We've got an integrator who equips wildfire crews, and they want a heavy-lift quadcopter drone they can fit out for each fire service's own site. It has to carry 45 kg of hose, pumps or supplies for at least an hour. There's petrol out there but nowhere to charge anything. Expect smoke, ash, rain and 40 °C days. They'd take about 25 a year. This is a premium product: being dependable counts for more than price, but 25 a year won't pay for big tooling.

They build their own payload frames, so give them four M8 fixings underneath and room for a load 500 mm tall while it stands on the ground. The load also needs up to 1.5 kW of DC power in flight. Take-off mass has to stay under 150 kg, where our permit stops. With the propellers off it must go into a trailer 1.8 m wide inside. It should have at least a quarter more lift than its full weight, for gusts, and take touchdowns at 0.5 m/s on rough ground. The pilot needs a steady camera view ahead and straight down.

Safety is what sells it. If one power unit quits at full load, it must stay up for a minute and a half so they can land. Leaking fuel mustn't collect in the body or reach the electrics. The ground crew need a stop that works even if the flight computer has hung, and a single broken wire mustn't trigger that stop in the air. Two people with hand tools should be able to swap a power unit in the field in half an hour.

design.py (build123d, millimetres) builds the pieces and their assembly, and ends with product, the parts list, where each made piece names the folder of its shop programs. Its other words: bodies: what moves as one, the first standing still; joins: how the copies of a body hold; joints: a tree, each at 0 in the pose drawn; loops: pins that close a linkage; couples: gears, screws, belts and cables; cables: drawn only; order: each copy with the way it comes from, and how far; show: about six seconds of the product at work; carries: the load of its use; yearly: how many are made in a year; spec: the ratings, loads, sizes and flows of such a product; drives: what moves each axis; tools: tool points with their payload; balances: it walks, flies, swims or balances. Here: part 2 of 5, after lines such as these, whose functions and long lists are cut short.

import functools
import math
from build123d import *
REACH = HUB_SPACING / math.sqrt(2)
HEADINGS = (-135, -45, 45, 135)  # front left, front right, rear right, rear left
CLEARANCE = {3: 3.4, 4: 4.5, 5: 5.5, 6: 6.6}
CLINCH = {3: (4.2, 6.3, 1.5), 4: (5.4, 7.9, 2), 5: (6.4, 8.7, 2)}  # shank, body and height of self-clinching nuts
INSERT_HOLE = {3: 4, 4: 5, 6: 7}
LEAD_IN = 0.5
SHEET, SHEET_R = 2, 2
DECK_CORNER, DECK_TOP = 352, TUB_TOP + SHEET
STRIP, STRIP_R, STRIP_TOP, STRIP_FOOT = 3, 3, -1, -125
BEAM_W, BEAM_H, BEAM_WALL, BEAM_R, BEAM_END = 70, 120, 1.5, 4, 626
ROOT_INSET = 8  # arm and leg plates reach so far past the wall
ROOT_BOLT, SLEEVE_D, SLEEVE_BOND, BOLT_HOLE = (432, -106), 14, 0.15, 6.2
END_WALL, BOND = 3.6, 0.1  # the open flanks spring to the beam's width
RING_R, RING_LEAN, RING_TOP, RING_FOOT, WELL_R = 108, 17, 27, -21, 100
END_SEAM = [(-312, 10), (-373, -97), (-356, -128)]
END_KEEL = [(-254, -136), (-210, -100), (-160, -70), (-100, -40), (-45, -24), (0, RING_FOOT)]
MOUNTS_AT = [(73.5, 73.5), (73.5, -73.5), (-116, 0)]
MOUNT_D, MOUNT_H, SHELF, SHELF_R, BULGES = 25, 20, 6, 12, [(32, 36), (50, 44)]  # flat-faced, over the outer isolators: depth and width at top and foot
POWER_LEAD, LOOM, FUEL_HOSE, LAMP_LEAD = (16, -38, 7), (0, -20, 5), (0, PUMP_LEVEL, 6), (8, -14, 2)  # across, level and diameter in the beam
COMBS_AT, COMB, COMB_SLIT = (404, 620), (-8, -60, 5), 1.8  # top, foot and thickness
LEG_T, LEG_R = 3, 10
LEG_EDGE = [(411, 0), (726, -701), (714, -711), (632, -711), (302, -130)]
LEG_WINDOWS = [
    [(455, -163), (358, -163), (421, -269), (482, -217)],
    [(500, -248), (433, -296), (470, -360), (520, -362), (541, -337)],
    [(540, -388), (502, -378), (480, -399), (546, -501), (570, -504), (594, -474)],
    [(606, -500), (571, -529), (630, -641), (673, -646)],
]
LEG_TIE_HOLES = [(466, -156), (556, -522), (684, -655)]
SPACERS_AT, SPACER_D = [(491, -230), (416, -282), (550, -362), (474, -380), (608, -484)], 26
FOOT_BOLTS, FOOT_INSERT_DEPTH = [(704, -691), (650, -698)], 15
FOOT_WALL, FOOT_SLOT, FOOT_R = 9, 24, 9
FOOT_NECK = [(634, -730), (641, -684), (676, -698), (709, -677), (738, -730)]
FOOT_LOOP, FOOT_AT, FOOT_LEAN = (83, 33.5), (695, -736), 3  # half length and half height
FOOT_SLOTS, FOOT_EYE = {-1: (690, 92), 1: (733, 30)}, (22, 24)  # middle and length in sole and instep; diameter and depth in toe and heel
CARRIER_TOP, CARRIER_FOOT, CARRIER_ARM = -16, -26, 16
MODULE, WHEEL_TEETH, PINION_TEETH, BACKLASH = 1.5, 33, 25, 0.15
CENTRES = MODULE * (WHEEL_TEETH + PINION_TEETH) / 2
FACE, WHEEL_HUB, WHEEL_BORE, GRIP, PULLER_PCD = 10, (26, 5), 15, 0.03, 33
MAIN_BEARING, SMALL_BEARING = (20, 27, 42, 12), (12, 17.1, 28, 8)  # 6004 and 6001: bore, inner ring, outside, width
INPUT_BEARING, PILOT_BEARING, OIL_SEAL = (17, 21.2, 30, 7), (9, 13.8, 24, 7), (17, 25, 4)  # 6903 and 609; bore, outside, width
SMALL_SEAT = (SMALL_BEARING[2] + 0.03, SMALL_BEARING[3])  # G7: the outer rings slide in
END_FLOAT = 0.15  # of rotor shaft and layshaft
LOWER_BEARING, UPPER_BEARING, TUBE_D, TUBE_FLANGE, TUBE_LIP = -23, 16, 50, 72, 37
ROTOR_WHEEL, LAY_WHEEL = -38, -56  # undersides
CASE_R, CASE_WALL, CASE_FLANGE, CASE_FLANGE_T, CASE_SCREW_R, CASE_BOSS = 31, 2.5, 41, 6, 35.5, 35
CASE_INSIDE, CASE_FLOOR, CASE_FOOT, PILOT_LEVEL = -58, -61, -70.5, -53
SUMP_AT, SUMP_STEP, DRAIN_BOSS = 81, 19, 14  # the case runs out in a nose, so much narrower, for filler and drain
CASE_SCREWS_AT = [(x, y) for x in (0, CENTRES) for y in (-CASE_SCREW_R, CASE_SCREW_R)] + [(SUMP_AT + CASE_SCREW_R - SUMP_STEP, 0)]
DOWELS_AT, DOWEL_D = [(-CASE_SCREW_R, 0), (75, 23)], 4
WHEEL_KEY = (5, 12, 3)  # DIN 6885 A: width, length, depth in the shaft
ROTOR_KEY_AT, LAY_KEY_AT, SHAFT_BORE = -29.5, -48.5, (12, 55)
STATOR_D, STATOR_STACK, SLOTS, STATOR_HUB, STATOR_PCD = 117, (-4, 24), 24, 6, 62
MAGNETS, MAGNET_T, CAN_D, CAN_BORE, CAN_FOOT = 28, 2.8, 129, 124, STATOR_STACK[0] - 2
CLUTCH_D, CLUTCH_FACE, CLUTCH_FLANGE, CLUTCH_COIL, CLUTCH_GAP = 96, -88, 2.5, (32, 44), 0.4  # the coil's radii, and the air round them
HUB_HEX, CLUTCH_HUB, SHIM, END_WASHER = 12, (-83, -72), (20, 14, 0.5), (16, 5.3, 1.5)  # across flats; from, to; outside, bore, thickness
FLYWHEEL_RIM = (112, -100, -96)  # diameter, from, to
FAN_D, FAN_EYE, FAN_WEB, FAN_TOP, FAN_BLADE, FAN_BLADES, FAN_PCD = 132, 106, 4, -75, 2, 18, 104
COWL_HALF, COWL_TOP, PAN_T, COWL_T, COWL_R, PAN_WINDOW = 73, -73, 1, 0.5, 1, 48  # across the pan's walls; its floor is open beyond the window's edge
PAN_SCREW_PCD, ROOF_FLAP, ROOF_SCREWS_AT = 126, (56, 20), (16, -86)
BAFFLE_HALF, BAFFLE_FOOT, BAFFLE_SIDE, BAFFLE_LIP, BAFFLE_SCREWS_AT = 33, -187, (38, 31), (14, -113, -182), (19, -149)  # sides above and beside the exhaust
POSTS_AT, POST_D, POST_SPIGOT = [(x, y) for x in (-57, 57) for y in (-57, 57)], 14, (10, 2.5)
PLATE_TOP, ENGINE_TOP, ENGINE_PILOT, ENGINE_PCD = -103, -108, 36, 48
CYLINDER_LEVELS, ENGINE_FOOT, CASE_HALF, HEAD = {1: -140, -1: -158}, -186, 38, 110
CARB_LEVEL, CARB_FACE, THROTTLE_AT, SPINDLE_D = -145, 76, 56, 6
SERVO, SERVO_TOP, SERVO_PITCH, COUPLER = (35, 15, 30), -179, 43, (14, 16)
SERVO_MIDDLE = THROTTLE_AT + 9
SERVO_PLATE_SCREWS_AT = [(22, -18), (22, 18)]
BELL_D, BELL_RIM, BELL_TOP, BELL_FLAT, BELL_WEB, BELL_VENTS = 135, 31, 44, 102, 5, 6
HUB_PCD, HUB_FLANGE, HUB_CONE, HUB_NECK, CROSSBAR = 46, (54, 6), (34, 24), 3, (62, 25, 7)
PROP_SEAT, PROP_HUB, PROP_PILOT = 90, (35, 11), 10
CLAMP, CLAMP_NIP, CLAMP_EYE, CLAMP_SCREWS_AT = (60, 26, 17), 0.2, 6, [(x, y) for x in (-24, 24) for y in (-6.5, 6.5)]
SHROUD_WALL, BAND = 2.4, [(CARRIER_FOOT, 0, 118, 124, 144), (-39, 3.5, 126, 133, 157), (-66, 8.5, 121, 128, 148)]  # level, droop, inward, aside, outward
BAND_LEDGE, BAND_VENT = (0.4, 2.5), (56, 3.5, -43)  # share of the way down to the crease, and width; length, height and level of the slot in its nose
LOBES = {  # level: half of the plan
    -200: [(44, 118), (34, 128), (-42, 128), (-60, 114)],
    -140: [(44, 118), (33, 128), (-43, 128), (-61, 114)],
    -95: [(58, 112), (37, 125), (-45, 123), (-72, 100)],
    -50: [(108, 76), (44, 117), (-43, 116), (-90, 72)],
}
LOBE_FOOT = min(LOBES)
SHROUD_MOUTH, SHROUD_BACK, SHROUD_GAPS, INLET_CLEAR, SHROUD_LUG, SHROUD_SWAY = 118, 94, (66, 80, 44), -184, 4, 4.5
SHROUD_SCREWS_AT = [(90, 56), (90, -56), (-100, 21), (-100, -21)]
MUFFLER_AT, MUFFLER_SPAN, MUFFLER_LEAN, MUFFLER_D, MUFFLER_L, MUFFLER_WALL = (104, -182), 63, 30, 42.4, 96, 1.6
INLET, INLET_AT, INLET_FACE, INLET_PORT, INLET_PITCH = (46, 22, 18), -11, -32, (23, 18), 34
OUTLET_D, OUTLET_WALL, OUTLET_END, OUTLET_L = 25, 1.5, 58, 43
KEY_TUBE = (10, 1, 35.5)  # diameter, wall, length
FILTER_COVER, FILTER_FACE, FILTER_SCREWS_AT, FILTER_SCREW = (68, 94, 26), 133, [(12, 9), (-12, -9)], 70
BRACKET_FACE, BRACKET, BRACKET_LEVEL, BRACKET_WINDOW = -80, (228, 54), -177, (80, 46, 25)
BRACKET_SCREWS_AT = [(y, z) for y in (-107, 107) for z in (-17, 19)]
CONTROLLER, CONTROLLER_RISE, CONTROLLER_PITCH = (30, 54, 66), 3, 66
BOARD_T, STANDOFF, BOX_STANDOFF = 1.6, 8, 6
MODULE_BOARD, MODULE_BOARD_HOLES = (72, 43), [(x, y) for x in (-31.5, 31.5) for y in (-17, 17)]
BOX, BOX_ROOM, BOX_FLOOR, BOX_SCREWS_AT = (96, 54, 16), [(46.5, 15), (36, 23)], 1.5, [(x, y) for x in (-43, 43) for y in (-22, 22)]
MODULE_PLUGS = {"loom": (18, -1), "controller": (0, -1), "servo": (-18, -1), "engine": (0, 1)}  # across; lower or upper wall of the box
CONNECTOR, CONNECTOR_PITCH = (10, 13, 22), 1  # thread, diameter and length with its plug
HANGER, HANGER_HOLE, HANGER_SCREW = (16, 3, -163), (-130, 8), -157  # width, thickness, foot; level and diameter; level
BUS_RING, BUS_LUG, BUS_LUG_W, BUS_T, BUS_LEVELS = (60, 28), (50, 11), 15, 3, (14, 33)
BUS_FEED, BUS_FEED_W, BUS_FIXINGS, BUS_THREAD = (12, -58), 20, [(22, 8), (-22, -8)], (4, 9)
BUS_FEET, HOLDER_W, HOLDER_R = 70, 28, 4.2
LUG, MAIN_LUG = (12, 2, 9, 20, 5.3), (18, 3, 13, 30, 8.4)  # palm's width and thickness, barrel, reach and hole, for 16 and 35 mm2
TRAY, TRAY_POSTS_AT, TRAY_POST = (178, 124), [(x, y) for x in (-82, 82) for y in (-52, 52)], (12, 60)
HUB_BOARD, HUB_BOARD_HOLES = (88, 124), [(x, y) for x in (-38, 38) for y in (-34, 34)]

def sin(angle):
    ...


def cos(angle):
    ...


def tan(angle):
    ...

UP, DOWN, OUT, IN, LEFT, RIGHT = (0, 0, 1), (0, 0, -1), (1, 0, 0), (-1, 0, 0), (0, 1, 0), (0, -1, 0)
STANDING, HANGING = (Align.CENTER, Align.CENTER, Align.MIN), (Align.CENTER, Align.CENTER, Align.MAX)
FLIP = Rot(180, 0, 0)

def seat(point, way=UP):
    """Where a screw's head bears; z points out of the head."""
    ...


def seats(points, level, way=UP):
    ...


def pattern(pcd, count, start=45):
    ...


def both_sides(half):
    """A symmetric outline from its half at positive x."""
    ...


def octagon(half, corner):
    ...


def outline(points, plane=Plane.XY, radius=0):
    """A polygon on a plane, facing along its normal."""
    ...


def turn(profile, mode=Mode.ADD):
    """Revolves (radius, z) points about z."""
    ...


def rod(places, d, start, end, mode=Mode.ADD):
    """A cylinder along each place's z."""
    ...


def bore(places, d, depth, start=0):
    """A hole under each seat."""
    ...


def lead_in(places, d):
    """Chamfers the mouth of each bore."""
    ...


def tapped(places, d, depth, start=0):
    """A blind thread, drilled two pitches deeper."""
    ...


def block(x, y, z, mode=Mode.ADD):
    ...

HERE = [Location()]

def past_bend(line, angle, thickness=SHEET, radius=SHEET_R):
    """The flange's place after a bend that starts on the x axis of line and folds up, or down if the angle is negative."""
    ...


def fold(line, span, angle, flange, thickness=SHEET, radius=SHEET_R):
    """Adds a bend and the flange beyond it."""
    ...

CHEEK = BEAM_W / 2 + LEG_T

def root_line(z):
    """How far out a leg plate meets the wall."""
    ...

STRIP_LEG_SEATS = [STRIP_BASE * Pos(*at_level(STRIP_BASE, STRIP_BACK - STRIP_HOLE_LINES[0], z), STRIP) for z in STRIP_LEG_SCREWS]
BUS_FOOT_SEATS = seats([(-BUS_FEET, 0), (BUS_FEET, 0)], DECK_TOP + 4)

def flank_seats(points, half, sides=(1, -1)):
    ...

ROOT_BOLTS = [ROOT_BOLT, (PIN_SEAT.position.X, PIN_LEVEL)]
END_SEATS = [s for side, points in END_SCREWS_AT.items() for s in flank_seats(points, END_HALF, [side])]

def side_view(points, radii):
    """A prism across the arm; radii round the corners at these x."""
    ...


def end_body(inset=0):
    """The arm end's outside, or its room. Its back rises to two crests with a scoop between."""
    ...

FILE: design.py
def end_keel():
    """All that lies below and behind the arm end's lower edge."""
    edge = [*END_SEAM[1:], *END_KEEL, (250, RING_FOOT)]
    return side_view([(-450, END_SEAM[1][1]), *edge, (250, -200), (-450, -200)], {x: 150 for x, z in END_KEEL[1:]})


def end_collar():
    return side_view([*END_SEAM[:2], (-450, END_SEAM[1][1]), (-450, END_SEAM[0][1])], {})


SHELF_FOOT = CARRIER_TOP + MOUNT_H
MOUNT_SEATS = seats(MOUNTS_AT, SHELF_FOOT + SHELF)


def end_room():
    with BuildPart() as room:
        add(end_body(END_WALL))
        rod(MOUNT_SEATS, 2 * (SHELF_R + END_WALL), -SHELF, 40, Mode.SUBTRACT)
    return room.part


def end_well():
    """The opening for the motor, and the pockets over the three isolator shelves."""
    with BuildPart() as well:
        rod(HERE, 2 * WELL_R, SHELF_FOOT - 2, 80)
        rod(MOUNT_SEATS, 2 * (SHELF_R + END_WALL) + 1, -SHELF - 2, 0, Mode.SUBTRACT)
        rod(MOUNT_SEATS, 2 * SHELF_R, 0, 70)
    return well.part


def make_arm_end():
    """Thin investment casting in temper T6, bonded and screwed over the beam; the module hangs in its ring."""
    with BuildPart() as end:
        add(end_body())
        for cut in (end_room(), end_keel(), end_collar(), end_well()):
            add(cut, mode=Mode.SUBTRACT)
        bore(MOUNT_SEATS, CLEARANCE[6], SHELF)
        bore([Pos(-REACH, 0, 0) * s for s in END_SEATS], CLEARANCE[4], END_WALL + 1)
    return end.part


def flat(places):
    """Seats on the arm's flank, as points of a leg plate."""
    return [(p.position.X, p.position.Z) for p in places]


LEG_PLATE_PLACES = [Pos(0, y, 0) * Rot(90, 0, 0) for y in (CHEEK, -BEAM_W / 2)]


def make_leg_plate():
    root = [(root_line(z) - ROOT_INSET, z) for z in (STRIP_FOOT, 0)]
    with BuildPart() as plate:
        with BuildSketch() as side:
            add(outline([*LEG_EDGE, *root]))
            fillet([v for v in side.vertices() if v.Y < LEG_EDGE[-1][1] - 1], LEG_R / 2)
            for window in LEG_WINDOWS:
                add(outline(window, radius=LEG_R), mode=Mode.SUBTRACT)
        extrude(amount=LEG_T)
        bore(seats([*SPACERS_AT, *FOOT_BOLTS, *ROOT_BOLTS], LEG_T), BOLT_HOLE, LEG_T)
        bore(seats(flat(STRIP_LEG_SEATS) + LEG_TIE_HOLES, LEG_T), CLEARANCE[4], LEG_T)
    return plate.part


def spacer(d, length, thread, depth):
    """A round bar along z, tapped at both ends."""
    with BuildPart() as bar:
        Cylinder(d / 2, length, align=STANDING)
        chamfer(bar.edges().filter_by(GeomType.CIRCLE), 0.5)
        tapped([seat((0, 0, length)), seat((0, 0, 0), DOWN)], thread, depth)
    return bar.part


SPACER = (SPACER_D, BEAM_W, 6, 16)  # diameter, length, thread and its depth
SLEEVE = (SLEEVE_D, BEAM_W - 2 * BEAM_WALL - 2 * SLEEVE_BOND, 6, 14)
TRAY_SPACER = (*TRAY_POST, 4, 10)


def make_leg_spacer():
    return spacer(*SPACER)


def make_root_sleeve():
    """Bonded in the beam; keeps the root bolts from crushing it"""
    return spacer(*SLEEVE)


def make_loom_comb():
    """Bonded across the beam; leads and hose are pushed in through its slits and gripped"""
    top, foot, thickness = COMB
    half = BEAM_W / 2 - BEAM_WALL + 0.2
    with BuildPart() as comb:
        with BuildSketch():
            add(outline(both_sides([(half, foot), (half, top)]), radius=2))
            for y, z, d in ((-POWER_LEAD[0], *POWER_LEAD[1:]), POWER_LEAD, LOOM, FUEL_HOSE, LAMP_LEAD):
                edge = top if z > (top + foot) / 2 else foot
                with Locations((y, z)):
                    Circle(d / 2, mode=Mode.SUBTRACT)
                with Locations((y, (z + edge) / 2)):
                    Rectangle(COMB_SLIT, abs(edge - z), mode=Mode.SUBTRACT)
        extrude(amount=thickness)
    return comb.part


def foot_loop(inset):
    a, b = (half - inset for half in FOOT_LOOP)
    with BuildSketch() as loop:
        with BuildLine():
            for x, y, fullness in ((a, b, 0.5), (-a, b, 0.75), (-a, -b, 0.75), (a, -b, 0.7)):
                Bezier((x, 0), (x, fullness * y), (0.8 * fullness * x, y), (0, y))
        make_face()
    return Pos(FOOT_AT) * Rot(0, 0, FOOT_LEAN) * loop.sketch


def foot_side():
    with BuildSketch() as side:
        add(foot_loop(0))
        add(outline(FOOT_NECK, radius=FOOT_R))
        round_inside_corners(side, FOOT_R)
        add(foot_loop(FOOT_WALL), mode=Mode.SUBTRACT)
    return side.sketch


# A level touchdown at 125 kg and 0.5 m/s, as the flight controller lands, springs it by 7 at 37 MPa. It stays elastic to 0.8 m/s; beyond, the nylon bends without cracking.
FOOT_EYES = [Pos(FOOT_AT[0], 0, FOOT_AT[1]) * Rot(0, -FOOT_LEAN, 0) * seat((s * FOOT_LOOP[0], 0, 0), (s, 0, 0)) for s in (-1, 1)]


def make_foot():
    """An open loop of tough nylon that springs on landing, slotted down its middle."""
    with BuildPart() as foot:
        extrude(Plane.XZ * foot_side(), BEAM_W / 2, both=True)
        for side, (x, length) in FOOT_SLOTS.items():
            with BuildSketch(Plane.XY.offset(FOOT_AT[1])), Locations((x, 0)):
                SlotOverall(length, FOOT_SLOT)
            extrude(amount=side * 2 * FOOT_LOOP[1], mode=Mode.SUBTRACT)
        bore(FOOT_EYES, *FOOT_EYE)
        bore(flank_seats(FOOT_BOLTS, BEAM_W / 2), INSERT_HOLE[6], FOOT_INSERT_DEPTH)
    return foot.part


# ================================================================ rotor drive
CASE_SEATS = seats(CASE_SCREWS_AT, CARRIER_FOOT - CASE_FLANGE_T, DOWN)
STATOR_SEATS = seats(pattern(STATOR_PCD, 4), STATOR_HUB)
SHROUD_SEATS = seats(SHROUD_SCREWS_AT, CARRIER_FOOT - SHROUD_LUG, DOWN)
ENGINE_SEATS = seats(pattern(ENGINE_PCD, 4), PLATE_TOP + CLUTCH_FLANGE)
CARRIER_T = CARRIER_TOP - CARRIER_FOOT
LAY = Pos(CENTRES, 0, 0)
RELIEF = (22, 0.6)  # under a small bearing's inner ring


def spoke(a, b, width, mode=Mode.ADD):
    SlotCenterPoint(((a[0] + b[0]) / 2, (a[1] + b[1]) / 2), b, width, mode=mode)


def round_inside_corners(sketch, radius):
    face = sketch.face()
    ring = lambda v: sum(face.is_inside((v.X + 0.5 * cos(a), v.Y + 0.5 * sin(a), 0)) for a in range(5, 360, 15))
    fillet([v for v in sketch.vertices() if ring(v) > 13], radius)


@functools.cache
def case_plan(radius, level=0):
    lean = math.degrees(math.asin(SUMP_STEP / (SUMP_AT - CENTRES)))
    flank = [(x + r * sin(lean), r * cos(lean)) for x, r in ((CENTRES, radius), (SUMP_AT, radius - SUMP_STEP))]
    with BuildSketch(Plane.XY.offset(level)) as plan:
        spoke((0, 0), (CENTRES, 0), 2 * radius)
        add(outline([*flank, *[(x, -y) for x, y in flank[::-1]]]))
        with Locations((SUMP_AT, 0)):
            Circle(radius - SUMP_STEP)
    return plan.sketch


@functools.cache
def carrier_plan():
    with BuildSketch() as plan:
        add(case_plan(CASE_FLANGE))
        for end in MOUNTS_AT + [p for p in POSTS_AT if p[0] < 0]:
            spoke((0, 0), end, CARRIER_ARM)
        with Locations(*MOUNTS_AT):
            Circle(MOUNT_D / 2)
        for mount, lug in zip(MOUNTS_AT + MOUNTS_AT[2:], SHROUD_SCREWS_AT):
            spoke(mount, lug, 10)
        round_inside_corners(plan, 2)
    return plan.sketch


def make_carrier():
    """Hangs on the isolators; carries the motor above, the gear case and the engine below"""
    with BuildPart() as carrier:
        extrude(Pos(0, 0, CARRIER_FOOT) * carrier_plan(), CARRIER_T, dir=UP)
        rod(HERE, TUBE_D, LOWER_BEARING, CARRIER_TOP, Mode.SUBTRACT)
        rod(HERE, TUBE_LIP, CARRIER_FOOT, CARRIER_TOP, Mode.SUBTRACT)
        lay_seat = seats([(CENTRES, 0)], CARRIER_FOOT, DOWN)
        bore(lay_seat, SMALL_SEAT[0], SMALL_SEAT[1] + END_FLOAT)
        lead_in(lay_seat, SMALL_SEAT[0])
        lead_in([seat((0, 0, CARRIER_TOP))], TUBE_D)
        bore(lay_seat, *RELIEF, SMALL_SEAT[1] + END_FLOAT)
        bore(seats(POSTS_AT, CARRIER_FOOT, DOWN), POST_SPIGOT[0], POST_SPIGOT[1] + 0.5)
        for points, d in ((MOUNTS_AT, 6), ([(SUMP_AT, 0)], 8), (POSTS_AT, CLEARANCE[5]), (DOWELS_AT, DOWEL_D - 0.02), (CASE_SCREWS_AT + SHROUD_SCREWS_AT + pattern(STATOR_PCD, 4), 4)):
            bore(seats(points, CARRIER_TOP), d, CARRIER_T)
    return carrier.part


BEARING_TOP = UPPER_BEARING + MAIN_BEARING[3]
TUBE_OUTSIDE = [(TUBE_D / 2 - 0.52, LOWER_BEARING + 0.2), (TUBE_D / 2 - 0.02, LOWER_BEARING + 0.7), (TUBE_D / 2 - 0.02, CARRIER_TOP), (TUBE_FLANGE / 2, CARRIER_TOP),
                (TUBE_FLANGE / 2, 0), (TUBE_D / 2 - 0.02, 0), (TUBE_D / 2 - 0.02, BEARING_TOP + 2), (TUBE_D / 2 - 1.02, BEARING_TOP + 3)]
TUBE_BORE = MAIN_BEARING[2] + 0.03  # G7
TUBE_INSIDE = [(TUBE_BORE / 2 + 0.5, LOWER_BEARING + 0.2), (TUBE_BORE / 2, LOWER_BEARING + 0.7), (TUBE_BORE / 2, BEARING_TOP),
               (TUBE_LIP / 2, BEARING_TOP), (TUBE_LIP / 2, BEARING_TOP + 3)]


def make_bearing_tube():
    """Holds both 6004 bearings in one bore; its lip takes the rotor's thrust"""
    with BuildPart() as tube:
        turn(TUBE_OUTSIDE + TUBE_INSIDE[::-1])
        bore(STATOR_SEATS, CLEARANCE[4], -CARRIER_TOP, STATOR_HUB)
    return tube.part


INNER_SPACER = (25, MAIN_BEARING[0] + 0.2, UPPER_BEARING - LOWER_BEARING - MAIN_BEARING[3])  # outside, bore, length
RING_SPACER = (MAIN_BEARING[2] - 0.1, TUBE_LIP, INNER_SPACER[2] - END_FLOAT)


def distance_ring(outside, inside, length):
    with BuildPart() as ring:
        Cylinder(outside / 2, length, align=STANDING)
        chamfer(ring.edges().filter_by(GeomType.CIRCLE), 0.3)
        Cylinder(inside / 2, length, align=STANDING, mode=Mode.SUBTRACT)
    return ring.part


def make_bearing_spacer():
    return distance_ring(*RING_SPACER)


def make_inner_spacer():
    """The shaft's nut clamps wheel and both inner rings through it"""
    return distance_ring(*INNER_SPACER)


def key_seat(key, shaft_d, level):
    """Cuts the seat of a parallel key on the shaft's +x side."""
    width, length, depth = key
    with BuildSketch(Plane.YZ.offset(shaft_d / 2 - depth)) as slot:
        with Locations((0, level)):
            SlotOverall(length, width, rotation=90)
    extrude(slot.sketch, depth + 1, mode=Mode.SUBTRACT)


def stepped(steps, lead=0.5):
    """The (radius, z) outline of a shaft from (diameter, from, to) steps going up, with lead-ins on outer corners."""
    points = []
    for k, (d, low, high) in enumerate(steps):
        below, above = (steps[n][0] if 0 <= n < len(steps) else 0 for n in (k - 1, k + 1))
        points += [(d / 2 - lead, low), (d / 2, low + lead)] if d - below > 2 * lead + 0.4 else [(d / 2, low)]
        points += [(d / 2, high - lead), (d / 2 - lead, high)] if d - above > 2 * lead + 0.4 else [(d / 2, high)]
    return points


def solid_of(profile):
    return [(0, profile[0][1]), *profile, (0, profile[-1][1])]


WEB_FOOT = BELL_TOP - BELL_WEB
ROTOR_THREAD = (12, 1, ROTOR_WHEEL - 6.5, ROTOR_WHEEL)  # M12 x 1, from, to
ROTOR_SHAFT = stepped([
    (PILOT_BEARING[0] + 0.005, PILOT_LEVEL, PILOT_LEVEL + PILOT_BEARING[3]), (10.7, PILOT_LEVEL + PILOT_BEARING[3], ROTOR_THREAD[2]),
    (12, *ROTOR_THREAD[2:]), (10.4, ROTOR_WHEEL, ROTOR_WHEEL + 2), (WHEEL_BORE + GRIP, ROTOR_WHEEL + 2, LOWER_BEARING + 0.5),
    (MAIN_BEARING[0], LOWER_BEARING + 0.5, LOWER_BEARING + MAIN_BEARING[3]),  # js5, and relieved above: the upper bearing is pressed over its own seat only
    (MAIN_BEARING[0] - 0.4, LOWER_BEARING + MAIN_BEARING[3], UPPER_BEARING),
    (MAIN_BEARING[0] + 0.01, UPPER_BEARING, BEARING_TOP), (26, BEARING_TOP, WEB_FOOT - 7), (HUB_FLANGE[0], WEB_FOOT - 7, WEB_FOOT), (19.97, WEB_FOOT, BELL_TOP + 3),
])
HUB_SEATS = seats(pattern(HUB_PCD, 4), BELL_TOP + HUB_FLANGE[1])


def make_rotor_shaft():
    with BuildPart() as shaft:
        turn(solid_of(ROTOR_SHAFT))
        key_seat(WHEEL_KEY, WHEEL_BORE, ROTOR_KEY_AT)
        bore([seat((0, 0, ROTOR_SHAFT[-1][1]))], *SHAFT_BORE)
        bore(HUB_SEATS, 4, 7, HUB_FLANGE[1] + BELL_WEB)
    return shaft.part


def teeth(count, level):
    """A 20 degree involute spur gear's outline, with a tooth on +x."""
    pitch = MODULE * count / 2
    base, tip, root = pitch * cos(20), pitch + MODULE, pitch - 1.25 * MODULE
    involute = lambda r: math.degrees(math.tan(math.acos(base / r)) - math.acos(base / r))
    half = lambda r: 90 / count - math.degrees(BACKLASH / 2 / pitch) + involute(pitch) - involute(r)
    form = max(base + 0.05, root + 0.6)
    flank = [(root, half(form) + math.degrees(0.45 / root)), *[(r, half(r)) for r in (form, pitch, tip)]]
    at = lambda r, a: (r * cos(a), r * sin(a))
    with BuildSketch(Plane.XY.offset(level)) as gear:
        with BuildLine():
            for k in range(count):
                middle = k * 360 / count
                for s in (-1, 1):
                    points = [at(r, middle + s * a) for r, a in flank]
                    Line(*points[:2])
                    ThreePointArc(*points[1:])
                Line(at(tip, middle - flank[-1][1]), at(tip, middle + flank[-1][1]))
                Line(at(root, middle + flank[0][1]), at(root, middle + 360 / count - flank[0][1]))
        make_face()
    return gear.sketch


KEYWAY_TOP, PULLER_SEATS = WHEEL_BORE / 2 + 2.3, seats(pattern(PULLER_PCD, 4), 0, DOWN)


def make_wheel():
    """One is keyed and pressed on the rotor shaft, one on the layshaft; four M4 holes take a puller"""
    with BuildPart() as wheel:
        extrude(teeth(WHEEL_TEETH, 0), FACE, dir=UP)
        rod(HERE, WHEEL_HUB[0], FACE, FACE + WHEEL_HUB[1])
        rod(HERE, WHEEL_BORE, 0, FACE + WHEEL_HUB[1], Mode.SUBTRACT)
        lead_in([seat((0, 0, FACE + WHEEL_HUB[1]))], WHEEL_BORE)
        block((0, KEYWAY_TOP), (-WHEEL_KEY[0] / 2, WHEEL_KEY[0] / 2), (0, FACE + WHEEL_HUB[1]), Mode.SUBTRACT)
        bore(PULLER_SEATS, 4, FACE)
    return wheel.part


JOURNAL, SHOULDER = SMALL_BEARING[0] + 0.01, 16
LAY_PINION, INPUT_PINION = (ROTOR_WHEEL - 1, ROTOR_WHEEL + FACE + 1), (LAY_WHEEL - 1, LAY_WHEEL + FACE + 0.5)
LAY_COLLAR = LAY_WHEEL + FACE + WHEEL_HUB[1]
LAY_BELOW = [(JOURNAL, CASE_INSIDE - 7.8, CASE_INSIDE), (WHEEL_BORE + GRIP, CASE_INSIDE, LAY_COLLAR), (20, LAY_COLLAR, LAY_PINION[0])]
LAY_ABOVE = [(SHOULDER, LAY_PINION[1], CARRIER_FOOT), (JOURNAL, CARRIER_FOOT, CARRIER_FOOT + 7.8)]
HEX_SPAN, END_THREAD = (CLUTCH_HUB[0] + 0.5, CLUTCH_HUB[1] + SHIM[2]), (5, 13)
INPUT_BELOW = [(13.6, *HEX_SPAN), (INPUT_BEARING[0] + 0.01, HEX_SPAN[1], CASE_INSIDE), (21, CASE_INSIDE, INPUT_PINION[0])]
PILOT_SEAT = (PILOT_BEARING[2] + 0.02, INPUT_PINION[1] - PILOT_LEVEL + 0.3)  # H7, with room for the rotor shaft's float


def pinion_blank(below, span, above, d):
    return stepped([*below, (d, *span), *above], 0.3)


def make_layshaft():
    with BuildPart() as shaft:
        turn(solid_of(pinion_blank(LAY_BELOW, LAY_PINION, LAY_ABOVE, 28)))
        extrude(teeth(PINION_TEETH, LAY_PINION[0]), LAY_PINION[1] - LAY_PINION[0], dir=UP)
        key_seat(WHEEL_KEY, WHEEL_BORE, LAY_KEY_AT)
    return shaft.part


def hexagon(flats, level):
    with BuildSketch(Plane.XY.offset(level)) as plan:
        RegularPolygon(flats / 2, 6, major_radius=False)
    return plan.sketch


# The pinion runs on the rotor shaft's end, in the plane of its mesh: of 427 N on the teeth in hover the 609 bears 374 N, for 2,750 h with a shock factor of 1.3.
def make_input_shaft():
    """Its hexagon drives from the clutch's hub, which an end screw draws against the shoulder"""
    top = seat((0, 0, INPUT_PINION[1]))
    with BuildPart() as shaft:
        turn(solid_of(pinion_blank(INPUT_BELOW, INPUT_PINION, [], 28)))
        extrude(teeth(PINION_TEETH, INPUT_PINION[0]), INPUT_PINION[1] - INPUT_PINION[0], dir=UP)
        with BuildSketch(Plane.XY.offset(HEX_SPAN[0])):
            Circle(INPUT_BEARING[0] / 2)
            add(hexagon(HUB_HEX - 0.06, 0), mode=Mode.SUBTRACT)
        extrude(amount=HEX_SPAN[1] - HEX_SPAN[0], mode=Mode.SUBTRACT)
        bore([top], *PILOT_SEAT)
        lead_in([top], PILOT_SEAT[0])
        tapped([seat((0, 0, HEX_SPAN[0]), DOWN)], *END_THREAD)
    return shaft.part


INPUT_SEAT, SEAL_LIP = (INPUT_BEARING[2] + 0.03, INPUT_BEARING[3]), [(26, 0.6), (22, 5.5)]  # G7; the steps between bearing and seal
CASE_BOSSES = [(0, CASE_BOSS), (CENTRES, CASE_BOSS), (SUMP_AT, DRAIN_BOSS)]
DRAIN_SEAT, FILLER_SEAT = seat((SUMP_AT, 0, CASE_FOOT), DOWN), seat((SUMP_AT, 0, CARRIER_TOP))


# 25 ml of 75W-90 oil: the lower mesh dips at 13.7 m/s and throws it over the upper. All the fan's air passes the case: 110 W warm it by about 30 K.
# The teeth are hobbed and lapped in pairs after hardening, with more backlash in place of ground flanks
def make_gear_case():
    """Oil bath, closed by the carrier, the rotor's sealed bearing and a lip seal on the input shaft"""
    with BuildPart() as case:
        extrude(case_plan(CASE_FLANGE, CARRIER_FOOT), -CASE_FLANGE_T)
        extrude(case_plan(CASE_R, CARRIER_FOOT), CASE_FLOOR - CARRIER_FOOT)
        for x, d in CASE_BOSSES:
            rod([Pos(x, 0, 0)], d, CASE_FLOOR, CASE_FOOT)
        extrude(case_plan(CASE_R - CASE_WALL, CARRIER_FOOT), CASE_INSIDE - CARRIER_FOOT, mode=Mode.SUBTRACT)
        input_seat, lay_seat, seal_seat = *seats([(0, 0), (CENTRES, 0)], CASE_INSIDE), seat((0, 0, CASE_FOOT), DOWN)
        for place, (d, depth), steps in ((input_seat, INPUT_SEAT, SEAL_LIP), (lay_seat, SMALL_SEAT, [RELIEF]), (seal_seat, OIL_SEAL[1:], [])):
            bore([place], d, depth)
            lead_in([place], d)
            for step in steps:
                bore([place], *step, depth)
        bore([DRAIN_SEAT], 8, CASE_INSIDE - CASE_FOOT)
        bore(CASE_SEATS, CLEARANCE[4], CASE_FLANGE_T)
        bore(seats(DOWELS_AT, CARRIER_FOOT), DOWEL_D + 0.02, CASE_FLANGE_T)
    return case.part


POST = stepped([(POST_SPIGOT[0] - 0.03, PLATE_TOP - POST_SPIGOT[1] + 0.5, PLATE_TOP), (POST_D, PLATE_TOP, CARRIER_FOOT), (POST_SPIGOT[0] - 0.03, CARRIER_FOOT, CARRIER_FOOT + POST_SPIGOT[1])], 0.3)
POST_THREAD = (5, 14)


def make_post():
    """Its spigots keep the crankshaft in line with the input shaft"""
    with BuildPart() as post:
        turn(solid_of(POST))
        tapped([seat((0, 0, POST[-1][1])), seat((0, 0, POST[0][1]), DOWN)], *POST_THREAD)
    return post.part


@functools.cache
def engine_plate_plan():
    with BuildSketch() as plan:
        Circle(ENGINE_PCD / 2 + 7)
        for end in POSTS_AT:
            spoke((0, 0), end, POST_D + 4)
        round_inside_corners(plan, 8)
    return plan.sketch


PAN_SEATS = seats(pattern(PAN_SCREW_PCD, 4), PLATE_TOP + PAN_T)


def make_engine_plate():
    """Its one bore centres both the crankcase and the clutch's coil"""
    thickness = PLATE_TOP - ENGINE_TOP
    with BuildPart() as plate:
        extrude(Pos(0, 0, ENGINE_TOP) * engine_plate_plan(), thickness, dir=UP)
        bore([seat((0, 0, PLATE_TOP))], ENGINE_PILOT, thickness)
        bore(seats(POSTS_AT, PLATE_TOP), *POST_SPIGOT)
        bore(seats(POSTS_AT + pattern(ENGINE_PCD, 4), PLATE_TOP), CLEARANCE[5], thickness)
        bore(PAN_SEATS, 3, thickness, PAN_T)
    return plate.part


FAN_SEATS = seats(pattern(FAN_PCD, 3, 180 / FAN_BLADES), FLYWHEEL_RIM[2] + FAN_WEB)


# At 6,990 rpm the fan gives about 1.1 kPa and 60 l/s: 40 m/s between the fins, which carry off some 1.9 kW a cylinder at a rise of 200 K.
def make_fan():
    """Radial fan on the flywheel, for either hand: draws its air past motor and gear case"""
    foot = FLYWHEEL_RIM[2]
    with BuildPart() as wheel:
        rod(HERE, FAN_D, foot, foot + FAN_WEB)
        with BuildSketch(Plane.XY.offset(foot)):
            with PolarLocations((FAN_D + FAN_EYE) / 4 - 1, FAN_BLADES):
                Rectangle((FAN_D - FAN_EYE) / 2 + 1, FAN_BLADE)
        extrude(amount=FAN_TOP - foot)
        rod(HERE, CLUTCH_D + 0.3, foot, foot + FAN_WEB, Mode.SUBTRACT)
        bore(FAN_SEATS, CLEARANCE[3], FAN_WEB)
    return wheel.part


ROOF_PLACE = Pos(0, 0, COWL_TOP) * FLIP
ROOF_SEATS = [seat((s * (COWL_HALF + COWL_T), y * ROOF_SCREWS_AT[0], ROOF_SCREWS_AT[1]), (s, 0, 0)) for s in (-1, 1) for y in (-1, 1)]


def make_cowl_pan():
    """Walls the fan in; its air can leave only toward the two cylinders"""
    floor = COWL_HALF - PAN_T - COWL_R
    half, height = floor * tan(22.5), COWL_TOP - COWL_T - PLATE_TOP - PAN_T - COWL_R
    with BuildPart() as pan:
        with BuildSketch(Plane.XY.offset(PLATE_TOP)):
            add(outline(octagon(floor, floor)))
            with Locations((0, floor), (0, -floor)):
                RectangleRounded(2 * half - 3, 2 * (floor - PAN_WINDOW), 3, mode=Mode.SUBTRACT)
            Circle(CLUTCH_COIL[1] + 0.5, mode=Mode.SUBTRACT)
        extrude(amount=PAN_T)
        for side in (45, 90, 135, 225, 270, 315):
            wall = both_sides([(half - 1, 0), (half - 1, height if side % 90 else height - COWL_R)])  # lower under the roof's two bends
            fold(Rot(0, 0, side) * Pos(0, floor, PLATE_TOP), (1 - half, half - 1), 90, wall, PAN_T, COWL_R)
        bore(PAN_SEATS, CLEARANCE[3], PAN_T)
        bore(ROOF_SEATS, CLINCH[3][0], PAN_T, COWL_T)
    return pan.part


def make_cowl_roof():
    """Closes the pan over the fan's blades, but for the eye"""
    (width, depth), edge = ROOF_FLAP, COWL_HALF - COWL_R
    with BuildPart() as roof_sheet:
        with BuildSketch(Plane(ROOF_PLACE)):
            add(outline(octagon(edge, COWL_HALF)))
            Circle(FAN_EYE / 2, mode=Mode.SUBTRACT)
        extrude(amount=COWL_T)
        for side in (90, 270):
            flap = both_sides([(width / 2, 0), (width / 2 - 4, depth)])
            fold(ROOF_PLACE * Rot(0, 0, side) * Pos(0, edge, 0), (-width / 2, width / 2), 90, flap, COWL_T, COWL_R)
        bore(ROOF_SEATS, CLEARANCE[3], COWL_T)
    return roof_sheet.part


BAFFLE_PLACES = [Rot(0, 0, a) * Pos(0, HEAD + COWL_T, 0) * Rot(90, 0, 0) for a in (0, 180)]

BAFFLE_HOLES = [(s * BAFFLE_SCREWS_AT[0], BAFFLE_SCREWS_AT[1]) for s in (-1, 1)]
BAFFLE_SEATS = [place * s for place in BAFFLE_PLACES for s in seats(BAFFLE_HOLES, 0, DOWN)]


def make_baffle():
    """Screwed to a cylinder's head: turns the fan's air down through the fins, and shields the shroud from fins and exhaust"""
    half, top, (upper, lower), (lip, lip_top, lip_foot) = BAFFLE_HALF - COWL_R, COWL_TOP + 0.3 - COWL_R, BAFFLE_SIDE, BAFFLE_LIP
    with BuildPart() as baffle:
        with BuildSketch():
            add(outline(both_sides([(half, BAFFLE_FOOT), (half, top)])))
            spoke(*[(0, z) for z in CYLINDER_LEVELS.values()], 22, Mode.SUBTRACT)
        extrude(amount=COWL_T)
        fold(Pos(0, top, 0), (1 - half, half - 1), 90, both_sides([(half - 1, 0), (half - 1, upper + 2)]), COWL_T, COWL_R)
        for s in (-1, 1):
            line = Rot(0, 0, -90 * s) * Pos(0, half, 0)
            side = [(top - 1, 0), (top - 1, upper), (lip_top + 2, upper), (lip_top + 2, lower), (BAFFLE_FOOT, lower), (BAFFLE_FOOT, 0)]
            fold(line, sorted(-s * z for z in (BAFFLE_FOOT, top - 1)), 90, [(-s * z, y) for z, y in side], COWL_T, COWL_R)
            a, b = sorted(-s * z for z in (lip_foot, lip_top))
            fold(past_bend(line, 90, COWL_T, COWL_R) * Pos(0, lower, 0), (a, b), -90, [(a, 0), (b, 0), (b, lip), (a, lip)], COWL_T, COWL_R)
        bore(seats(BAFFLE_HOLES, COWL_T), CLEARANCE[3], COWL_T)
    return baffle.part


SERVO_SEATS = seats([(SERVO_MIDDLE + s * SERVO_PITCH / 2, 0) for s in (-1, 1)], ENGINE_FOOT - 3 - 2, DOWN)
SERVO_PLATE_SEATS = seats(SERVO_PLATE_SCREWS_AT, ENGINE_FOOT - 3, DOWN)


def make_servo_plate():
    x, y = SERVO_PLATE_SCREWS_AT[1]
    with BuildPart() as plate:
        with BuildSketch(Plane.XY.offset(ENGINE_FOOT)):
            add(outline([(x - 7, -y - 7), (x + 8, -y - 7), (SERVO_MIDDLE + 28, -12), (SERVO_MIDDLE + 28, 12), (x + 8, y + 7), (x - 7, y + 7)], radius=5))
            with Locations((SERVO_MIDDLE, 0)):
                RectangleRounded(SERVO[0] + 0.8, SERVO[1] + 0.8, 0.6, mode=Mode.SUBTRACT)
        extrude(amount=-3)
        bore(SERVO_PLATE_SEATS, CLEARANCE[4], 3)
        bore(SERVO_SEATS, 3, 3, 2)
    return plate.part


COUPLER_SEATS = [seat((0, SPINDLE_D / 2 + 4, z), LEFT) for z in (4, 12)]


def make_coupler():
    """Joins the servo's shaft to the throttle spindle"""
    with BuildPart() as coupler:
        Cylinder(COUPLER[0] / 2, COUPLER[1], align=STANDING)
        chamfer(coupler.edges().filter_by(GeomType.CIRCLE), 0.5)
        rod(HERE, SPINDLE_D, 0, COUPLER[1], Mode.SUBTRACT)
        bore(COUPLER_SEATS, 3, COUPLER[0] / 2)
    return coupler.part


# ================================================================ motor bell and propeller hub
CAN_SPIGOT, CAN_SEAT = 6, CAN_BORE - 0.12  # bonded
BELL_OUTSIDE = [(CAN_SEAT / 2 - LEAD_IN, BELL_RIM - CAN_SPIGOT), (CAN_SEAT / 2, BELL_RIM - CAN_SPIGOT + LEAD_IN), (CAN_SEAT / 2, BELL_RIM), (BELL_D / 2, BELL_RIM),
                (BELL_D / 2, BELL_RIM + 4), (BELL_FLAT / 2, BELL_TOP)]
BELL_INSIDE = [(CAN_BORE / 2 - 3, BELL_RIM - CAN_SPIGOT), (CAN_BORE / 2 - 3, BELL_RIM + 3), (BELL_FLAT / 2 - 1, WEB_FOOT), (10, WEB_FOOT), (10, BELL_TOP)]
BELL_VENT = (54, 9, 38)  # radius, width and degrees of each slot


def bell_vents(level=0):
    radius, width, angle = BELL_VENT
    with BuildSketch(Plane.XY.offset(level)) as vents:
        for k in range(BELL_VENTS):
            start = k * 360 / BELL_VENTS - angle / 2
            SlotArc(Edge.make_circle(radius, start_angle=start, end_angle=start + angle), width)
    return vents.sketch


def make_bell():
    with BuildPart() as bell:
        turn(BELL_OUTSIDE + BELL_INSIDE[::-1])
        extrude(bell_vents(BELL_RIM), BELL_TOP - BELL_RIM, dir=UP, mode=Mode.SUBTRACT)
        bore(HUB_SEATS, CLEARANCE[4], BELL_WEB, HUB_FLANGE[1])
    return bell.part


def make_magnet_can():
    """The magnets' iron return."""
    with BuildPart() as can:
        rod(HERE, CAN_D, CAN_FOOT, BELL_RIM)
        chamfer(can.edges().filter_by(GeomType.CIRCLE), 0.3)
        rod(HERE, CAN_BORE, CAN_FOOT, BELL_RIM, Mode.SUBTRACT)
    return can.part


CONE_FOOT, CONE_TOP = BELL_TOP + HUB_FLANGE[1], PROP_SEAT - CROSSBAR[2]
HUB_OUTSIDE = [(HUB_FLANGE[0] / 2, BELL_TOP), (HUB_FLANGE[0] / 2, CONE_FOOT - 0.5), (HUB_FLANGE[0] / 2 - 0.5, CONE_FOOT), (HUB_CONE[0] / 2, CONE_FOOT), (HUB_CONE[1] / 2, CONE_TOP - HUB_NECK), (HUB_CONE[1] / 2, CONE_TOP),
               (CROSSBAR[0] / 2, CONE_TOP), (CROSSBAR[0] / 2, PROP_SEAT), (PROP_PILOT / 2 - 0.03, PROP_SEAT), (PROP_PILOT / 2 - 0.03, PROP_SEAT + 9), (PROP_PILOT / 2 - 1.03, PROP_SEAT + 10)]
HUB_RECESS = (20, 4)
CLAMP_TOP, CLAMP_SINK = PROP_SEAT + CLAMP[2], (7.6, 4.2)
CLAMP_SEATS = seats(CLAMP_SCREWS_AT, CLAMP_TOP - CLAMP_SINK[1])


def make_hub():
    with BuildPart() as hub:
        turn(solid_of(HUB_OUTSIDE))
        for s in (-1, 1):
            block((-CROSSBAR[0], CROSSBAR[0]), (s * CROSSBAR[1] / 2, s * CROSSBAR[0]), (CONE_TOP, PROP_SEAT), Mode.SUBTRACT)
        bore([seat((0, 0, BELL_TOP), DOWN)], *HUB_RECESS)
        bore(HUB_SEATS, CLEARANCE[4], HUB_FLANGE[1])
        bore(seats(CLAMP_SCREWS_AT, PROP_SEAT), 4, CROSSBAR[2])
    return hub.part


def make_clamp():
    """Straddles the propeller's root. The screws (3 N m) close the nip under its legs until their heels bear on the hub: the bridge then squeezes the root."""
    with BuildPart() as clamp:
        with BuildSketch(Plane.XY.offset(CLAMP_TOP)):
            RectangleRounded(*CLAMP[:2], 4)
        extrude(amount=CLAMP_NIP - CLAMP[2])
        block((-PROP_HUB[0] / 2 - 0.1, PROP_HUB[0] / 2 + 0.1), (-CLAMP[1], CLAMP[1]), (PROP_SEAT, PROP_SEAT + PROP_HUB[1]), Mode.SUBTRACT)
        bore(seats(CLAMP_SCREWS_AT, CLAMP_TOP), *CLAMP_SINK)
        bore(CLAMP_SEATS, CLEARANCE[4], CLAMP[2])
        bore([seat((0, 0, CLAMP_TOP))], CLAMP_EYE, CLAMP[2])
    return clamp.part


# ================================================================ shroud, mufflers, bracket
def band_plan(level, droop, inward, aside, outward, inset):
    """Round toward the body, drawn out to a blunt nose on the outer side."""
    a, b, c = inward - inset, aside - inset, outward - inset
    half = [(0.95 * c, 0.25 * b), (0.72 * c, 0.65 * b), (0.37 * c, 0.93 * b), (0, b), (-0.5 * a, 0.89 * b), (-0.87 * a, 0.52 * b)]
    with BuildSketch(Plane(Pos(0, 0, level) * Rot(0, droop, 0))) as plan:
        with BuildLine():
            Spline((-a, 0), *[(x, -y) for x, y in half[::-1]], (c, 0), *half, periodic=True)
        make_face()
    return plan.sketch


def lobe_plan(level, half, inset):
    with BuildSketch(Plane.XY.offset(level)) as plan:
        add(outline([*half, *[(x, -y) for x, y in half[::-1]]]))
        if inset:
            offset(amount=-inset, kind=Kind.INTERSECTION)
        fillet(plan.vertices(), 9 - inset)
    return plan.sketch


def shroud_body(inset=0):
    top, crease, floor = BAND
    plans = [band_plan(*row, 1.2 * inset) for row in ((top[0] - inset, *top[1:]), crease, (floor[0] + inset, *floor[1:]))]
    if not inset:
        level, *ledge = (a + BAND_LEDGE[0] * (b - a) for a, b in zip(top, crease))
        plans[1:1] = [band_plan(level, *ledge, 0), band_plan(level - 1, *ledge, -BAND_LEDGE[1])]
    with BuildPart() as body:
        loft(plans, ruled=True)
        loft([lobe_plan(level, half, 1.1 * inset) for level, half in LOBES.items()])
    return body.part


BRACKET_SEATS = [seat((BRACKET_FACE - SHEET, y, BRACKET_LEVEL + z), IN) for y, z in BRACKET_SCREWS_AT]
PLUG_SEATS = {s: seat((0, s * HEAD, z), (0, s, 0)) for s, z in CYLINDER_LEVELS.items()}


def make_shroud():
    """The band leads air from the motor to the fan's eye; two open-ended lobes cover the cylinders and their baffles."""
    inner, outer, low = SHROUD_GAPS
    level, droop = BAND[2][:2]
    with BuildPart() as shroud:
        add(shroud_body())
        add(shroud_body(SHROUD_WALL), mode=Mode.SUBTRACT)
        with BuildSketch(Plane.XY.offset(CARRIER_FOOT)):
            add(band_plan(0, *BAND[0][1:], 4))
            Circle(SHROUD_MOUTH, mode=Mode.INTERSECT)
        extrude(amount=-SHROUD_WALL - 0.5, mode=Mode.SUBTRACT)
        with BuildPart(mode=Mode.SUBTRACT):
            block((-SHROUD_BACK, 0), (-inner, inner), (LOBE_FOOT, 0))
            block((-SHROUD_BACK - 14, 0), (-28, 28), (LOBE_FOOT, 0))
            block((0, 100), (-outer, outer), (INLET_CLEAR, 0))
            block((0, 100), (-low, low), (LOBE_FOOT, 0))
            block((0, FILTER_FACE + 4), (-FILTER_COVER[0] / 2, FILTER_COVER[0] / 2), (INLET_CLEAR, 0))
            split(bisect_by=Plane(Pos(0, 0, level + SHROUD_WALL + 0.4) * Rot(0, droop, 0)), keep=Keep.BOTTOM)
        for s in (-1, 1):  # the rim keeps off the arm end's lower edge as the isolators give
            extrude(outline([*[(x, z - SHROUD_SWAY) for x, z in END_KEEL[2:]], (END_KEEL[2][0], 0)], Plane.XZ.offset(s * 106)), 32, both=True, mode=Mode.SUBTRACT)
        with BuildSketch(Plane.XY.offset(CARRIER_FOOT)):  # lugs
            for x, y in SHROUD_SCREWS_AT:
                out = (SHROUD_MOUTH + 2 if x > 0 else BAND[0][2] - 3) / math.hypot(x, y)
                spoke((x, y), (x * out, y * out), 14)
            add(band_plan(0, *BAND[0][1:], 0.5), mode=Mode.INTERSECT)
        extrude(amount=-SHROUD_LUG)
        with BuildSketch(Plane.YZ.offset(SHROUD_MOUTH)), Locations((0, BAND_VENT[2])):
            SlotOverall(*BAND_VENT[:2])
        extrude(amount=50, mode=Mode.SUBTRACT)
        rod(BRACKET_SEATS, 10, -SHEET, BRACKET_FACE - LOBES[LOBE_FOOT][-1][0] - SHEET - 1)
        bore(BRACKET_SEATS, INSERT_HOLE[3], 8, SHEET)
        bore(SHROUD_SEATS, CLEARANCE[4], SHROUD_LUG)
        rod(PLUG_SEATS.values(), 24, 0, 30, Mode.SUBTRACT)
    return shroud.part


MUFFLERS = [Pos(MUFFLER_AT[0], s * MUFFLER_SPAN, MUFFLER_AT[1]) * Rot(0, MUFFLER_LEAN, 0) for s in (1, -1)]
INLET_PLACE = Pos(INLET_FACE, 0, INLET_AT) * Rot(0, 90, 0)
INLET_SEATS = seats([(s * INLET_PITCH / 2, 0) for s in (-1, 1)], INLET[2])
OUTLET_AT, KEY_HOLE_AT, KEY_HOLE_D = INLET_AT - INLET_PITCH / 2, INLET_AT + INLET_PITCH / 2, KEY_TUBE[0] + 0.2
CAN_INSIDE = MUFFLER_D - 2 * MUFFLER_WALL


def make_muffler_can():
    """One flange screw goes in through the outlet, the other through the small tube above it."""
    with BuildPart() as can:
        Cylinder(MUFFLER_D / 2, MUFFLER_L)
        Cylinder(CAN_INSIDE / 2, MUFFLER_L, mode=Mode.SUBTRACT)
        with BuildSketch(Plane(INLET_PLACE)):
            SlotOverall(INLET[0] + 0.2, INLET[1] + 0.2)
        extrude(amount=-INLET_FACE, mode=Mode.SUBTRACT)
        rod([seat((0, 0, OUTLET_AT), OUT)], OUTLET_D + 0.2, 0, MUFFLER_D, Mode.SUBTRACT)
        rod([seat((0, 0, KEY_HOLE_AT), OUT)], KEY_HOLE_D, 0, MUFFLER_D, Mode.SUBTRACT)
    return can.part


def make_muffler_end():
    with BuildPart() as disc:
        Cylinder(CAN_INSIDE / 2 - 0.05, SHEET, align=STANDING)
    return disc.part


def make_muffler_inlet():
    with BuildPart() as inlet:
        with BuildSketch():
            SlotOverall(*INLET[:2])
            SlotOverall(*INLET_PORT, mode=Mode.SUBTRACT)
        extrude(amount=INLET[2])
        bore(INLET_SEATS, CLEARANCE[4], INLET[2])
    return inlet.part


def make_muffler_outlet():
    with BuildPart() as outlet:
        Cylinder(OUTLET_D / 2, OUTLET_L, align=HANGING)
        Cylinder(OUTLET_D / 2 - OUTLET_WALL, OUTLET_L, align=HANGING, mode=Mode.SUBTRACT)
    return outlet.part


def make_muffler_tube():
    """Leads the upper flange screw through the can; welded all round to inlet and can."""
    d, wall, length = KEY_TUBE
    with BuildPart() as tube:
        Cylinder(d / 2, length, align=STANDING)
        Cylinder(d / 2 - wall, length, align=STANDING, mode=Mode.SUBTRACT)
    return tube.part


FILTER_PLACE = Location(Plane.YZ.offset(FILTER_FACE)) * Pos(0, CARB_LEVEL, 0)


def make_filter_cover():
    with BuildPart() as cover:
        with BuildSketch():
            RectangleRounded(*FILTER_COVER)
        extrude(amount=SHEET)
        bore(seats(FILTER_SCREWS_AT, SHEET), CLEARANCE[4], SHEET)
    return cover.part


BRACKET_PLACE = Location(Plane.YZ.offset(BRACKET_FACE - SHEET)) * Pos(0, BRACKET_LEVEL, 0)
CONTROLLER_HOLES = [(s * CONTROLLER_PITCH / 2, CONTROLLER_RISE) for s in (-1, 1)]
HANGERS = [Pos(x, y, 0) for x, y in POSTS_AT if x < 0]
HANGER_FACE = BRACKET_FACE - POSTS_AT[0][0]
HANGER_SEAT, HANGER_EYE = seat((HANGER_FACE - SHEET, 0, HANGER_SCREW), IN), seat((HANGER_FACE, 0, HANGER_HOLE[0]), IN)
HANGER_BASE = Pos(0, 0, ENGINE_TOP) * Rot(0, 0, -90) * FLIP
BOX_SEATS, BOX_THREAD = seats(BOX_SCREWS_AT, 0, DOWN), (3, 8)
CONNECTOR_SEATS = {name: seat((x, side * BOX[1] / 2, SHEET + BOX[2] / 2), (0, side, 0)) for name, (x, side) in MODULE_PLUGS.items()}


def make_bracket():
    """Carries the motor controller outside and the module's board inside; it hangs from the engine plate, and steadies the shroud's lobes."""
    at, width, height = BRACKET_WINDOW
    with BuildPart() as bracket:
        with BuildSketch():
            RectangleRounded(*BRACKET, 8)
            with Locations((-at, 0), (at, 0)):
                RectangleRounded(width, height, 3, mode=Mode.SUBTRACT)
        extrude(amount=SHEET)
        bore(seats(BRACKET_SCREWS_AT + BOX_SCREWS_AT, SHEET), CLEARANCE[3], SHEET)
        bore(seats([(p.position.Y, HANGER_SCREW - BRACKET_LEVEL) for p in HANGERS], SHEET), CLEARANCE[4], SHEET)
        bore(seats(CONTROLLER_HOLES + MODULE_BOARD_HOLES, SHEET), CLINCH[3][0], SHEET)
    return bracket.part


def make_hanger():
    """Two hang the bracket under the inner posts; one holds the fuel coupling, the other the loom's clip"""
    width, thickness, foot = HANGER
    reach = -HANGER_FACE - 2 * thickness
    with BuildPart() as hanger:
        extrude(outline(both_sides([(width / 2, -8), (width / 2, reach)]), Plane(HANGER_BASE)), thickness)
        leg = both_sides([(width / 2, 0), (width / 2, ENGINE_TOP - 2 * thickness - foot)])
        fold(HANGER_BASE * Pos(0, reach, 0), (-width / 2, width / 2), 90, leg, thickness, thickness)
        bore([seat((0, 0, ENGINE_TOP))], CLEARANCE[5], thickness)
        bore([HANGER_EYE], HANGER_HOLE[1] + 0.2, thickness)
        bore([HANGER_SEAT], CLINCH[4][0], thickness, SHEET)
    return hanger.part


def box_room(level=0):
    return outline(both_sides([*[(x, -y) for x, y in BOX_ROOM[::-1]], *BOX_ROOM]), Plane.XY.offset(level), 5)


def make_board_box():
    """Bedded on the bracket in liquid gasket, it shuts the module's board in against rain, oil and the ignition's noise"""
    with BuildPart() as box:
        with BuildSketch(Plane.XY.offset(SHEET)):
            RectangleRounded(*BOX[:2], 4)
        extrude(amount=BOX[2])
        extrude(box_room(SHEET), BOX[2] - BOX_FLOOR, mode=Mode.SUBTRACT)
        tapped(BOX_SEATS, *BOX_THREAD, SHEET)
        bore(CONNECTOR_SEATS.values(), CONNECTOR[0], BOX[1] / 2 - BOX_ROOM[1][1])
    return box.part


# ================================================================ electrics that the shop makes
def bare_board(size, holes):
    with BuildPart() as board:
        with BuildSketch():
            Rectangle(*size)
        extrude(amount=BOARD_T)
        bore(seats(holes, BOARD_T), 3.2, BOARD_T)
    return board.part


def make_module_board():
    """Takes the speed command from the CAN bus; works throttle, clutch and ignition supply"""
    return bare_board(MODULE_BOARD, MODULE_BOARD_HOLES)


def make_hub_board():
    """Shares out 12 V and CAN, and holds the stop circuit"""
    return bare_board(HUB_BOARD, HUB_BOARD_HOLES)


BUS_LUGS = [(Rot(0, 0, a) * Pos(*BUS_LUG, 0)).position for a in HEADINGS]
BUS_TERMINALS = [(p.X, p.Y) for p in BUS_LUGS]
BUS_PLACES = [Pos(0, 0, BUS_LEVELS[0]), Pos(0, 0, BUS_LEVELS[1] + BUS_T) * Rot(0, 180, 0)]  # plus, minus
BUS_SEATS = [place * s for place in BUS_PLACES for s in seats(BUS_FIXINGS, 0, DOWN)]


def make_bus_bar():
    """One pole of the 74 V bus: an M8 feed, and an M5 terminal for each arm"""
    with BuildPart() as bar:
        with BuildSketch():
            Circle(BUS_RING[0] / 2)
            for end in BUS_TERMINALS:
                spoke((0, 0), end, BUS_LUG_W)
            spoke((0, 0), BUS_FEED, BUS_FEED_W)
            Circle(BUS_RING[1] / 2, mode=Mode.SUBTRACT)
        extrude(amount=BUS_T)
        bore(seats(BUS_TERMINALS, BUS_T), CLINCH[5][0], BUS_T)
        bore(seats([BUS_FEED], BUS_T), MAIN_LUG[4], BUS_T)
        bore(seats(BUS_FIXINGS, BUS_T), CLEARANCE[4], BUS_T)
    return bar.part


def holder_side():
    low, high, leg, block_half = BUS_LEVELS[0] + BUS_T, BUS_LEVELS[1], BUS_FEET - 9, BUS_RING[0] / 2
    half = [(block_half, low), (block_half + 6, low + 5), (leg - 6, low + 5), (leg - 6, DECK_TOP), (BUS_FEET + 6, DECK_TOP), (BUS_FEET + 6, DECK_TOP + 4),
            (leg, DECK_TOP + 4), (leg, high - 4), (block_half + 6, high - 4), (block_half, high)]
    with BuildSketch() as side:
        add(outline(both_sides(half)))
        round_inside_corners(side, HOLDER_R)
    return side.sketch


def make_bus_holder():
    """Keeps the poles 16 apart; each is screwed into blind holes of its own, with 12 of solid laminate between them"""
    with BuildPart() as holder:
        extrude(Plane.XZ * holder_side(), HOLDER_W / 2, both=True)
        tapped(BUS_SEATS, *BUS_THREAD, BUS_T)
        bore(BUS_FOOT_SEATS, CLEARANCE[4], 4)
    return holder.part
